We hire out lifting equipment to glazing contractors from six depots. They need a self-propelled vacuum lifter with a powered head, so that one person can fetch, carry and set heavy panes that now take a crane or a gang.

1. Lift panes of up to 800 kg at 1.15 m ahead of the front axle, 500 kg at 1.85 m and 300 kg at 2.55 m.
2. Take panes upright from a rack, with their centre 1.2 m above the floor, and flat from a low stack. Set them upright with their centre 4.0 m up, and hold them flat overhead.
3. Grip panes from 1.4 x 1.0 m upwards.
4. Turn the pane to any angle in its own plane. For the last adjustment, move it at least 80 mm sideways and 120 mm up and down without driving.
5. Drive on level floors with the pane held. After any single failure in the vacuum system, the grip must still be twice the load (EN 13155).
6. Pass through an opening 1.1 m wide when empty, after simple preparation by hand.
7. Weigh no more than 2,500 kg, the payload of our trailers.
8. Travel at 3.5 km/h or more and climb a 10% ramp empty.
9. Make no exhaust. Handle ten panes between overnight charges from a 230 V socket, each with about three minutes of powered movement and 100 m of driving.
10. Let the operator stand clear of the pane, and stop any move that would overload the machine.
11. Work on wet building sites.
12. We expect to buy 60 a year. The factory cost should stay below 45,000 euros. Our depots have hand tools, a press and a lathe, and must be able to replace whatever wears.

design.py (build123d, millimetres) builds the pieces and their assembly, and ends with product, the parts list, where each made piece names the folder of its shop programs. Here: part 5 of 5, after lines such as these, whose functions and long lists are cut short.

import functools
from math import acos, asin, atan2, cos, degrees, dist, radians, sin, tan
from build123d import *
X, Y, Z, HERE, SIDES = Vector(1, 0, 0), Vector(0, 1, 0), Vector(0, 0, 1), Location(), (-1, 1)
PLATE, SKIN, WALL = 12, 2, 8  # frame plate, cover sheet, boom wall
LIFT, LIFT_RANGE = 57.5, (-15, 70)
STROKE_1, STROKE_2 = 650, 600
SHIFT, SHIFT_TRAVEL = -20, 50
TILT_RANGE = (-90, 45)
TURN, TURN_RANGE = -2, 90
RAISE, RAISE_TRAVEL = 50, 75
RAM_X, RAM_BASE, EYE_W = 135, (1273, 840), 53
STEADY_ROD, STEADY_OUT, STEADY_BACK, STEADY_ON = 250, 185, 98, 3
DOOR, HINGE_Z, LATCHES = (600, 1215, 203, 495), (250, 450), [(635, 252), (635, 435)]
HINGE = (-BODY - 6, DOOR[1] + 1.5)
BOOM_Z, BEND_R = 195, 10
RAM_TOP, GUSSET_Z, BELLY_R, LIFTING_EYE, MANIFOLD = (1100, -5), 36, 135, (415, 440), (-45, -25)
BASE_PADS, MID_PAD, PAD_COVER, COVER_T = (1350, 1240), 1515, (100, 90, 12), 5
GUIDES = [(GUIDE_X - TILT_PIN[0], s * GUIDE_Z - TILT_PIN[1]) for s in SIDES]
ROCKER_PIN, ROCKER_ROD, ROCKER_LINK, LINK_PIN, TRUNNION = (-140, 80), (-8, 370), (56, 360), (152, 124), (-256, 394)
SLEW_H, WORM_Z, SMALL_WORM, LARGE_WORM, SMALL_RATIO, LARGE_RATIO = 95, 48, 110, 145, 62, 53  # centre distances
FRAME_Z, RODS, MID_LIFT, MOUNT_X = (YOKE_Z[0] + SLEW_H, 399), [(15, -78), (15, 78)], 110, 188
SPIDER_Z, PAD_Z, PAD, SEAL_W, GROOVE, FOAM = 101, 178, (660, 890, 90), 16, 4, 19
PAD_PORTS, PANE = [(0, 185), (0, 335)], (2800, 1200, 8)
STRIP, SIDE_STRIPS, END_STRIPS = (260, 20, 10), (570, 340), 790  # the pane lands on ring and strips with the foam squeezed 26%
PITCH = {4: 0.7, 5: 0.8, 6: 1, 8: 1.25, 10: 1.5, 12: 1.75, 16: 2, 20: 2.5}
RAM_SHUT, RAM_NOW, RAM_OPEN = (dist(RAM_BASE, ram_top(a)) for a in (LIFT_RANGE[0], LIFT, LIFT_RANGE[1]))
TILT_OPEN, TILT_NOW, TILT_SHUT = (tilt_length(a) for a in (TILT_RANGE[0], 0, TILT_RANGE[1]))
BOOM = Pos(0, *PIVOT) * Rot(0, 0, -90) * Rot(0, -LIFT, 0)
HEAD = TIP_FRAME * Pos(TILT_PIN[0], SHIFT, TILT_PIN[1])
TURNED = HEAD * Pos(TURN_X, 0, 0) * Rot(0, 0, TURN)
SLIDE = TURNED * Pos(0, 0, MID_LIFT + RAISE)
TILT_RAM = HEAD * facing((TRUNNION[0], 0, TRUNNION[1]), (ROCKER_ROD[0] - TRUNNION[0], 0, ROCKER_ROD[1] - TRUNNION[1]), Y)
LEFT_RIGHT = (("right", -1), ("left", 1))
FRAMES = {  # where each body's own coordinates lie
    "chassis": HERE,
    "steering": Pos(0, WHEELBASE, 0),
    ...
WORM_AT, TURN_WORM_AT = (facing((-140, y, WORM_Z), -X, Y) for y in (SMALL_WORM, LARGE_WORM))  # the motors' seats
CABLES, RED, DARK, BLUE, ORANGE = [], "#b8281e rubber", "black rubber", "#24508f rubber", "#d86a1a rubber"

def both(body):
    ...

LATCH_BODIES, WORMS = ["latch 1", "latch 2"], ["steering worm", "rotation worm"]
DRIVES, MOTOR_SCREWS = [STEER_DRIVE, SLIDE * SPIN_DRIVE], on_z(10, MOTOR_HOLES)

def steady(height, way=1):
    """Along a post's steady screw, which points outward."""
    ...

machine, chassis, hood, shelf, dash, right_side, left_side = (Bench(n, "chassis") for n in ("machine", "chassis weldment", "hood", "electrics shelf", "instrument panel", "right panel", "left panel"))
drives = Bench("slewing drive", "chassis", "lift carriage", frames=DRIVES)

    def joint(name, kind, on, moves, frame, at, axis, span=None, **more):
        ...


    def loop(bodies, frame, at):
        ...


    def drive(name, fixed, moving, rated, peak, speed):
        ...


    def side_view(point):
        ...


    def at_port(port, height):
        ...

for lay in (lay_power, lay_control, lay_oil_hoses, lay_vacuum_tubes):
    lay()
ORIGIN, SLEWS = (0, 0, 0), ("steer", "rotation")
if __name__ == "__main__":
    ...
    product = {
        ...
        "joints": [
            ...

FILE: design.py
            *(joint(b, "hinge", "chassis", b, FRAMES[b], ORIGIN, X, slack=True) for b in both("shackle")),
            joint("door", "hinge", "chassis", "door", HERE, (*HINGE, HINGE_Z[0]), -Z, (0, 179.8), after=dict.fromkeys(LATCH_BODIES, 90), holds_by="hand"),
            *(joint(b, "hinge", "door", b, FRAMES[b], ORIGIN, Z, holds_by=[f"Latch body-{k}", f"Latch spindle-{k}"]) for k, b in enumerate(LATCH_BODIES, 1)),
            *(joint(b, "screw", "chassis", b, FRAMES[b] * steady(50)(k)[0], ORIGIN, Z, (-STEADY_BACK * 360 / PITCH[20], STEADY_ON * 360 / PITCH[20]), pitch=PITCH[20], holds_by=[f"Threaded rod M20x250-{k + 1}", f"Steady boss-{k + 1}"]) for k, b in enumerate(both("steady screw"))),
            joint("lift", "hinge", "chassis", "boom", BOOM, ORIGIN, -Y, [a - LIFT for a in LIFT_RANGE]),
            *(joint(f"{n} lift cylinder", "hinge", "chassis", f"{n} lift barrel", FRAMES[f"{n} lift barrel"], ORIGIN, X) for n, _ in LEFT_RIGHT),
            *(joint(f"{n} lift stroke", "slide", f"{n} lift barrel", f"{n} lift rod", FRAMES[f"{n} lift barrel"], (0, 0, 700), Z, (RAM_SHUT - RAM_NOW, RAM_OPEN - RAM_NOW)) for n, _ in LEFT_RIGHT),
            joint("telescope 1", "slide", "boom", "middle section", BOOM, (BASE_PADS[0], 0, BOOM_Z), X, (-STROKE_1, 0)),
            joint("telescope 2", "slide", "middle section", "tip section", FRAMES["middle section"], (MID_PAD, 0, 0), X, (-STROKE_2, 0)),
            joint("side shift", "slide", "tip section", "shift carriage", HEAD, side_view(GUIDES[0]), Y, (-SHIFT_TRAVEL - SHIFT, SHIFT_TRAVEL - SHIFT)),
            joint("tilt", "hinge", "shift carriage", "yoke", HEAD, ORIGIN, -Y, TILT_RANGE),
            joint("rocker", "hinge", "shift carriage", "rocker", HEAD, side_view(ROCKER_PIN), -Y),
            joint("link", "hinge", "rocker", "link", HEAD, side_view(ROCKER_LINK), -Y),
            joint("tilt cylinder", "hinge", "shift carriage", "tilt barrel", HEAD, side_view(TRUNNION), -Y),
            joint("tilt stroke", "slide", "tilt barrel", "tilt rod", TILT_RAM, ORIGIN, Z, (TILT_SHUT - TILT_NOW, TILT_OPEN - TILT_NOW)),
            joint("side turn", "hinge", "yoke", "turning frame", TURNED, (0, 0, FRAME_Z[0]), Z, (-TURN_RANGE - TURN, TURN_RANGE - TURN)),
            joint("fine lift", "slide", "turning frame", "lift carriage", SLIDE, (*RODS[0], 0), Z, (-RAISE_TRAVEL - RAISE, RAISE_TRAVEL - RAISE)),
            joint("rotation", "hinge", "lift carriage", "beam", FRAMES["beam"], ORIGIN, Z),
            *(joint(worm, "hinge", on, worm, at * WORM_AT, (0, 0, -60), Z) for worm, on, at in zip(WORMS, drives.bodies, DRIVES)),
            joint("turn worm", "hinge", "yoke", "turn worm", FRAMES["turn worm"] * TURN_WORM_AT, (0, 0, -60), Z),
        ],
        "stops": [{"joint": f"{n} outrigger", "at": at, "between": [f"{a}-{k}", f"{b}-{k}"]} for k, (n, _) in enumerate(LEFT_RIGHT, 1) for at, a, b in ((0, "Outrigger root", "Outrigger stop"), (90, "Fork plate", "Outrigger rest"))],
        "loops": [
            *(loop([f"{n} lift rod", "boom"], BOOM, (RAM_TOP[0], s * RAM_X, RAM_TOP[1])) for n, s in LEFT_RIGHT),
            loop(["link", "yoke"], HEAD, side_view(LINK_PIN)),
            loop(["tilt rod", "rocker"], HEAD, side_view(ROCKER_ROD)),
        ],
        "couples": [
            *({"follows": worm, "drive": axis, "ratio": SMALL_RATIO, "between": [f"Slew worm-{k}", f"Slew ring-{k}"], "unit": True} for k, (worm, axis) in enumerate(zip(WORMS, SLEWS), 1)),
            {"follows": "turn worm", "drive": "side turn", "ratio": LARGE_RATIO, "between": ["Turn worm-1", "Turn ring-1"], "unit": True},
        ],
        # Cylinders are rated at 180 bar and peak at 200; the speeds are those of 6 l/min, one axis at a time.
        "drives": [
            *(drive(f"{n} drive wheel", "Transaxle-1", f"Half shaft-{k}", 380, 900, 277) for k, (n, _) in enumerate(LEFT_RIGHT, 1)),
            *(drive(axis, f"Orbit motor-{k}", f"Orbit rotor-{k}", 1200, 1500, 9) for k, axis in enumerate(SLEWS, 1)),  # the gearing's rating; peak: 70 N m x 62 x 0.35
            drive("side turn", "Turn motor-1", "Turn rotor-1", 4800, 6200, 4),  # the gearing's rating; peak: 310 N m x 53 x 0.38
            drive("lift", "Lift barrel-1", "Lift rod-1", 41500, 46100, 2),  # both cylinders, boom fully down; above 50 degrees they give less and the load asks less
            drive("telescope 1", "Inner barrel-1", "Inner rod-1", 35000, 39000, 50),  # pushing out; they pull in with 22 kN
            drive("telescope 2", "Upper barrel-1", "Upper rod-1", 35000, 39000, 50),
            drive("side shift", "Shift barrel-1", "Shift rod-1", 26500, 29400, 15),
            drive("tilt", "Tilt barrel-1", "Tilt rod-1", 8400, 9300, 5),
            drive("fine lift", "Fine lift barrel-1", "Fine lift rod-1", 35000, 39000, 15),
        ],
        "tools": [{"on": "Pad plate-1", "at": list((FRAMES["beam"] * Pos(0, 0, PAD_Z + PLATE + STRIP[2])).position), "payload_kg": 800}],
        "rolls": {"along": [0, -1, 0], "wheels": [[f"{n} {joint_name}", f"{tyre_name}-{k}"] for joint_name, tyre_name in (("drive wheel", "Front tyre"), ("rear wheel", "Rear tyre")) for k, (n, _) in enumerate(LEFT_RIGHT, 1)]},
        "slings": [["Energy chain-1", "boom", "tip section"]],  # a chain of links that rolls in its tray
        # Rails: 24 V from two 12 V 150 Ah batteries, through the isolator, a 400 A fuse and the 400 A main contactor on 70 mm2.
        #   Power, 50 mm2 each: inverter 200 A in, 350 A out -> travel motor 4 kW (three phases), its brake 1.5 A and encoder; power pack 150 A. Both run together, so it steers as it drives.
        #   Control, 20 A fuse and key switch (both poles) -> board, with a fuse for each branch: 8 valve coils 0.8 A, pack starter 1 A, 2 vacuum pumps 3 A, 2 release valves 0.4 A, alarm 0.2 A.
        #   5 V 0.5 A on the board, from 9 to 72 V: controller and CAN; inputs for 2 vacuum transducers and the pump's pressure.
        #   CAN with 24 V: inverter, radio receiver (coaxial lead to the aerial), steering sensor, radar, reach sensor, 4 load transducers, head valve bank (2 A), and from there tilt sensor and turn encoder.
        #   Load limit: the pressures locked in the lift cylinders give the boom's moment; boom angle, both strokes, tilt and turn give the reach. Moves that lengthen
        #     the reach stop, with the alarm, at 800 kg x 1.35 m, 500 kg x 1.85 m and 300 kg x 2.55 m ahead of the front axle.
        #   Stop chain: stop button and the receiver's relay in series with the contactor's coil. Open, the brake falls in and the pack stops; the vacuum stays on.
        #   Charger: fused 230 V inlet -> 24 V 30 A through a 40 A fuse, on the battery side of the contactor; the chassis is earthed.
        "cables": CABLES,
        "order": machine.steps[0],
        "show": [
            {"move": {"telescope 1": -STROKE_1, "telescope 2": -STROKE_2, "tilt": -30, "lift": -27.5}, "seconds": 1.5},
            {"move": {"side turn": 45, "rotation": 90, "steer": 30}, "seconds": 1},
            {"move": {"side turn": 2, "rotation": 180, "steer": 0}, "seconds": 1},
            {"move": {"roll": 500, "lift": -45, "tilt": -12.5, "telescope 2": 0}, "seconds": 1.5},
            {"move": {"side shift": 70, "fine lift": -125}, "seconds": 1},
            {"move": {"lift": 0, "tilt": 0, "telescope 1": 0, "side shift": 0, "fine lift": 0}, "seconds": 1.5},
        ],
        "carries": [{"on": ["Pad plate-1", "Pad plate-2"], "newtons": 7850}],
        "spec": {"grams": 2295000, "volts": 24, "flows": [{"of": "air", "bar": 0.75, "in": at_port(port, PLATE + 6), "out": at_port(port, -20), "bore": 5} for port in PAD_PORTS]},  # bar: below the air's pressure
    }
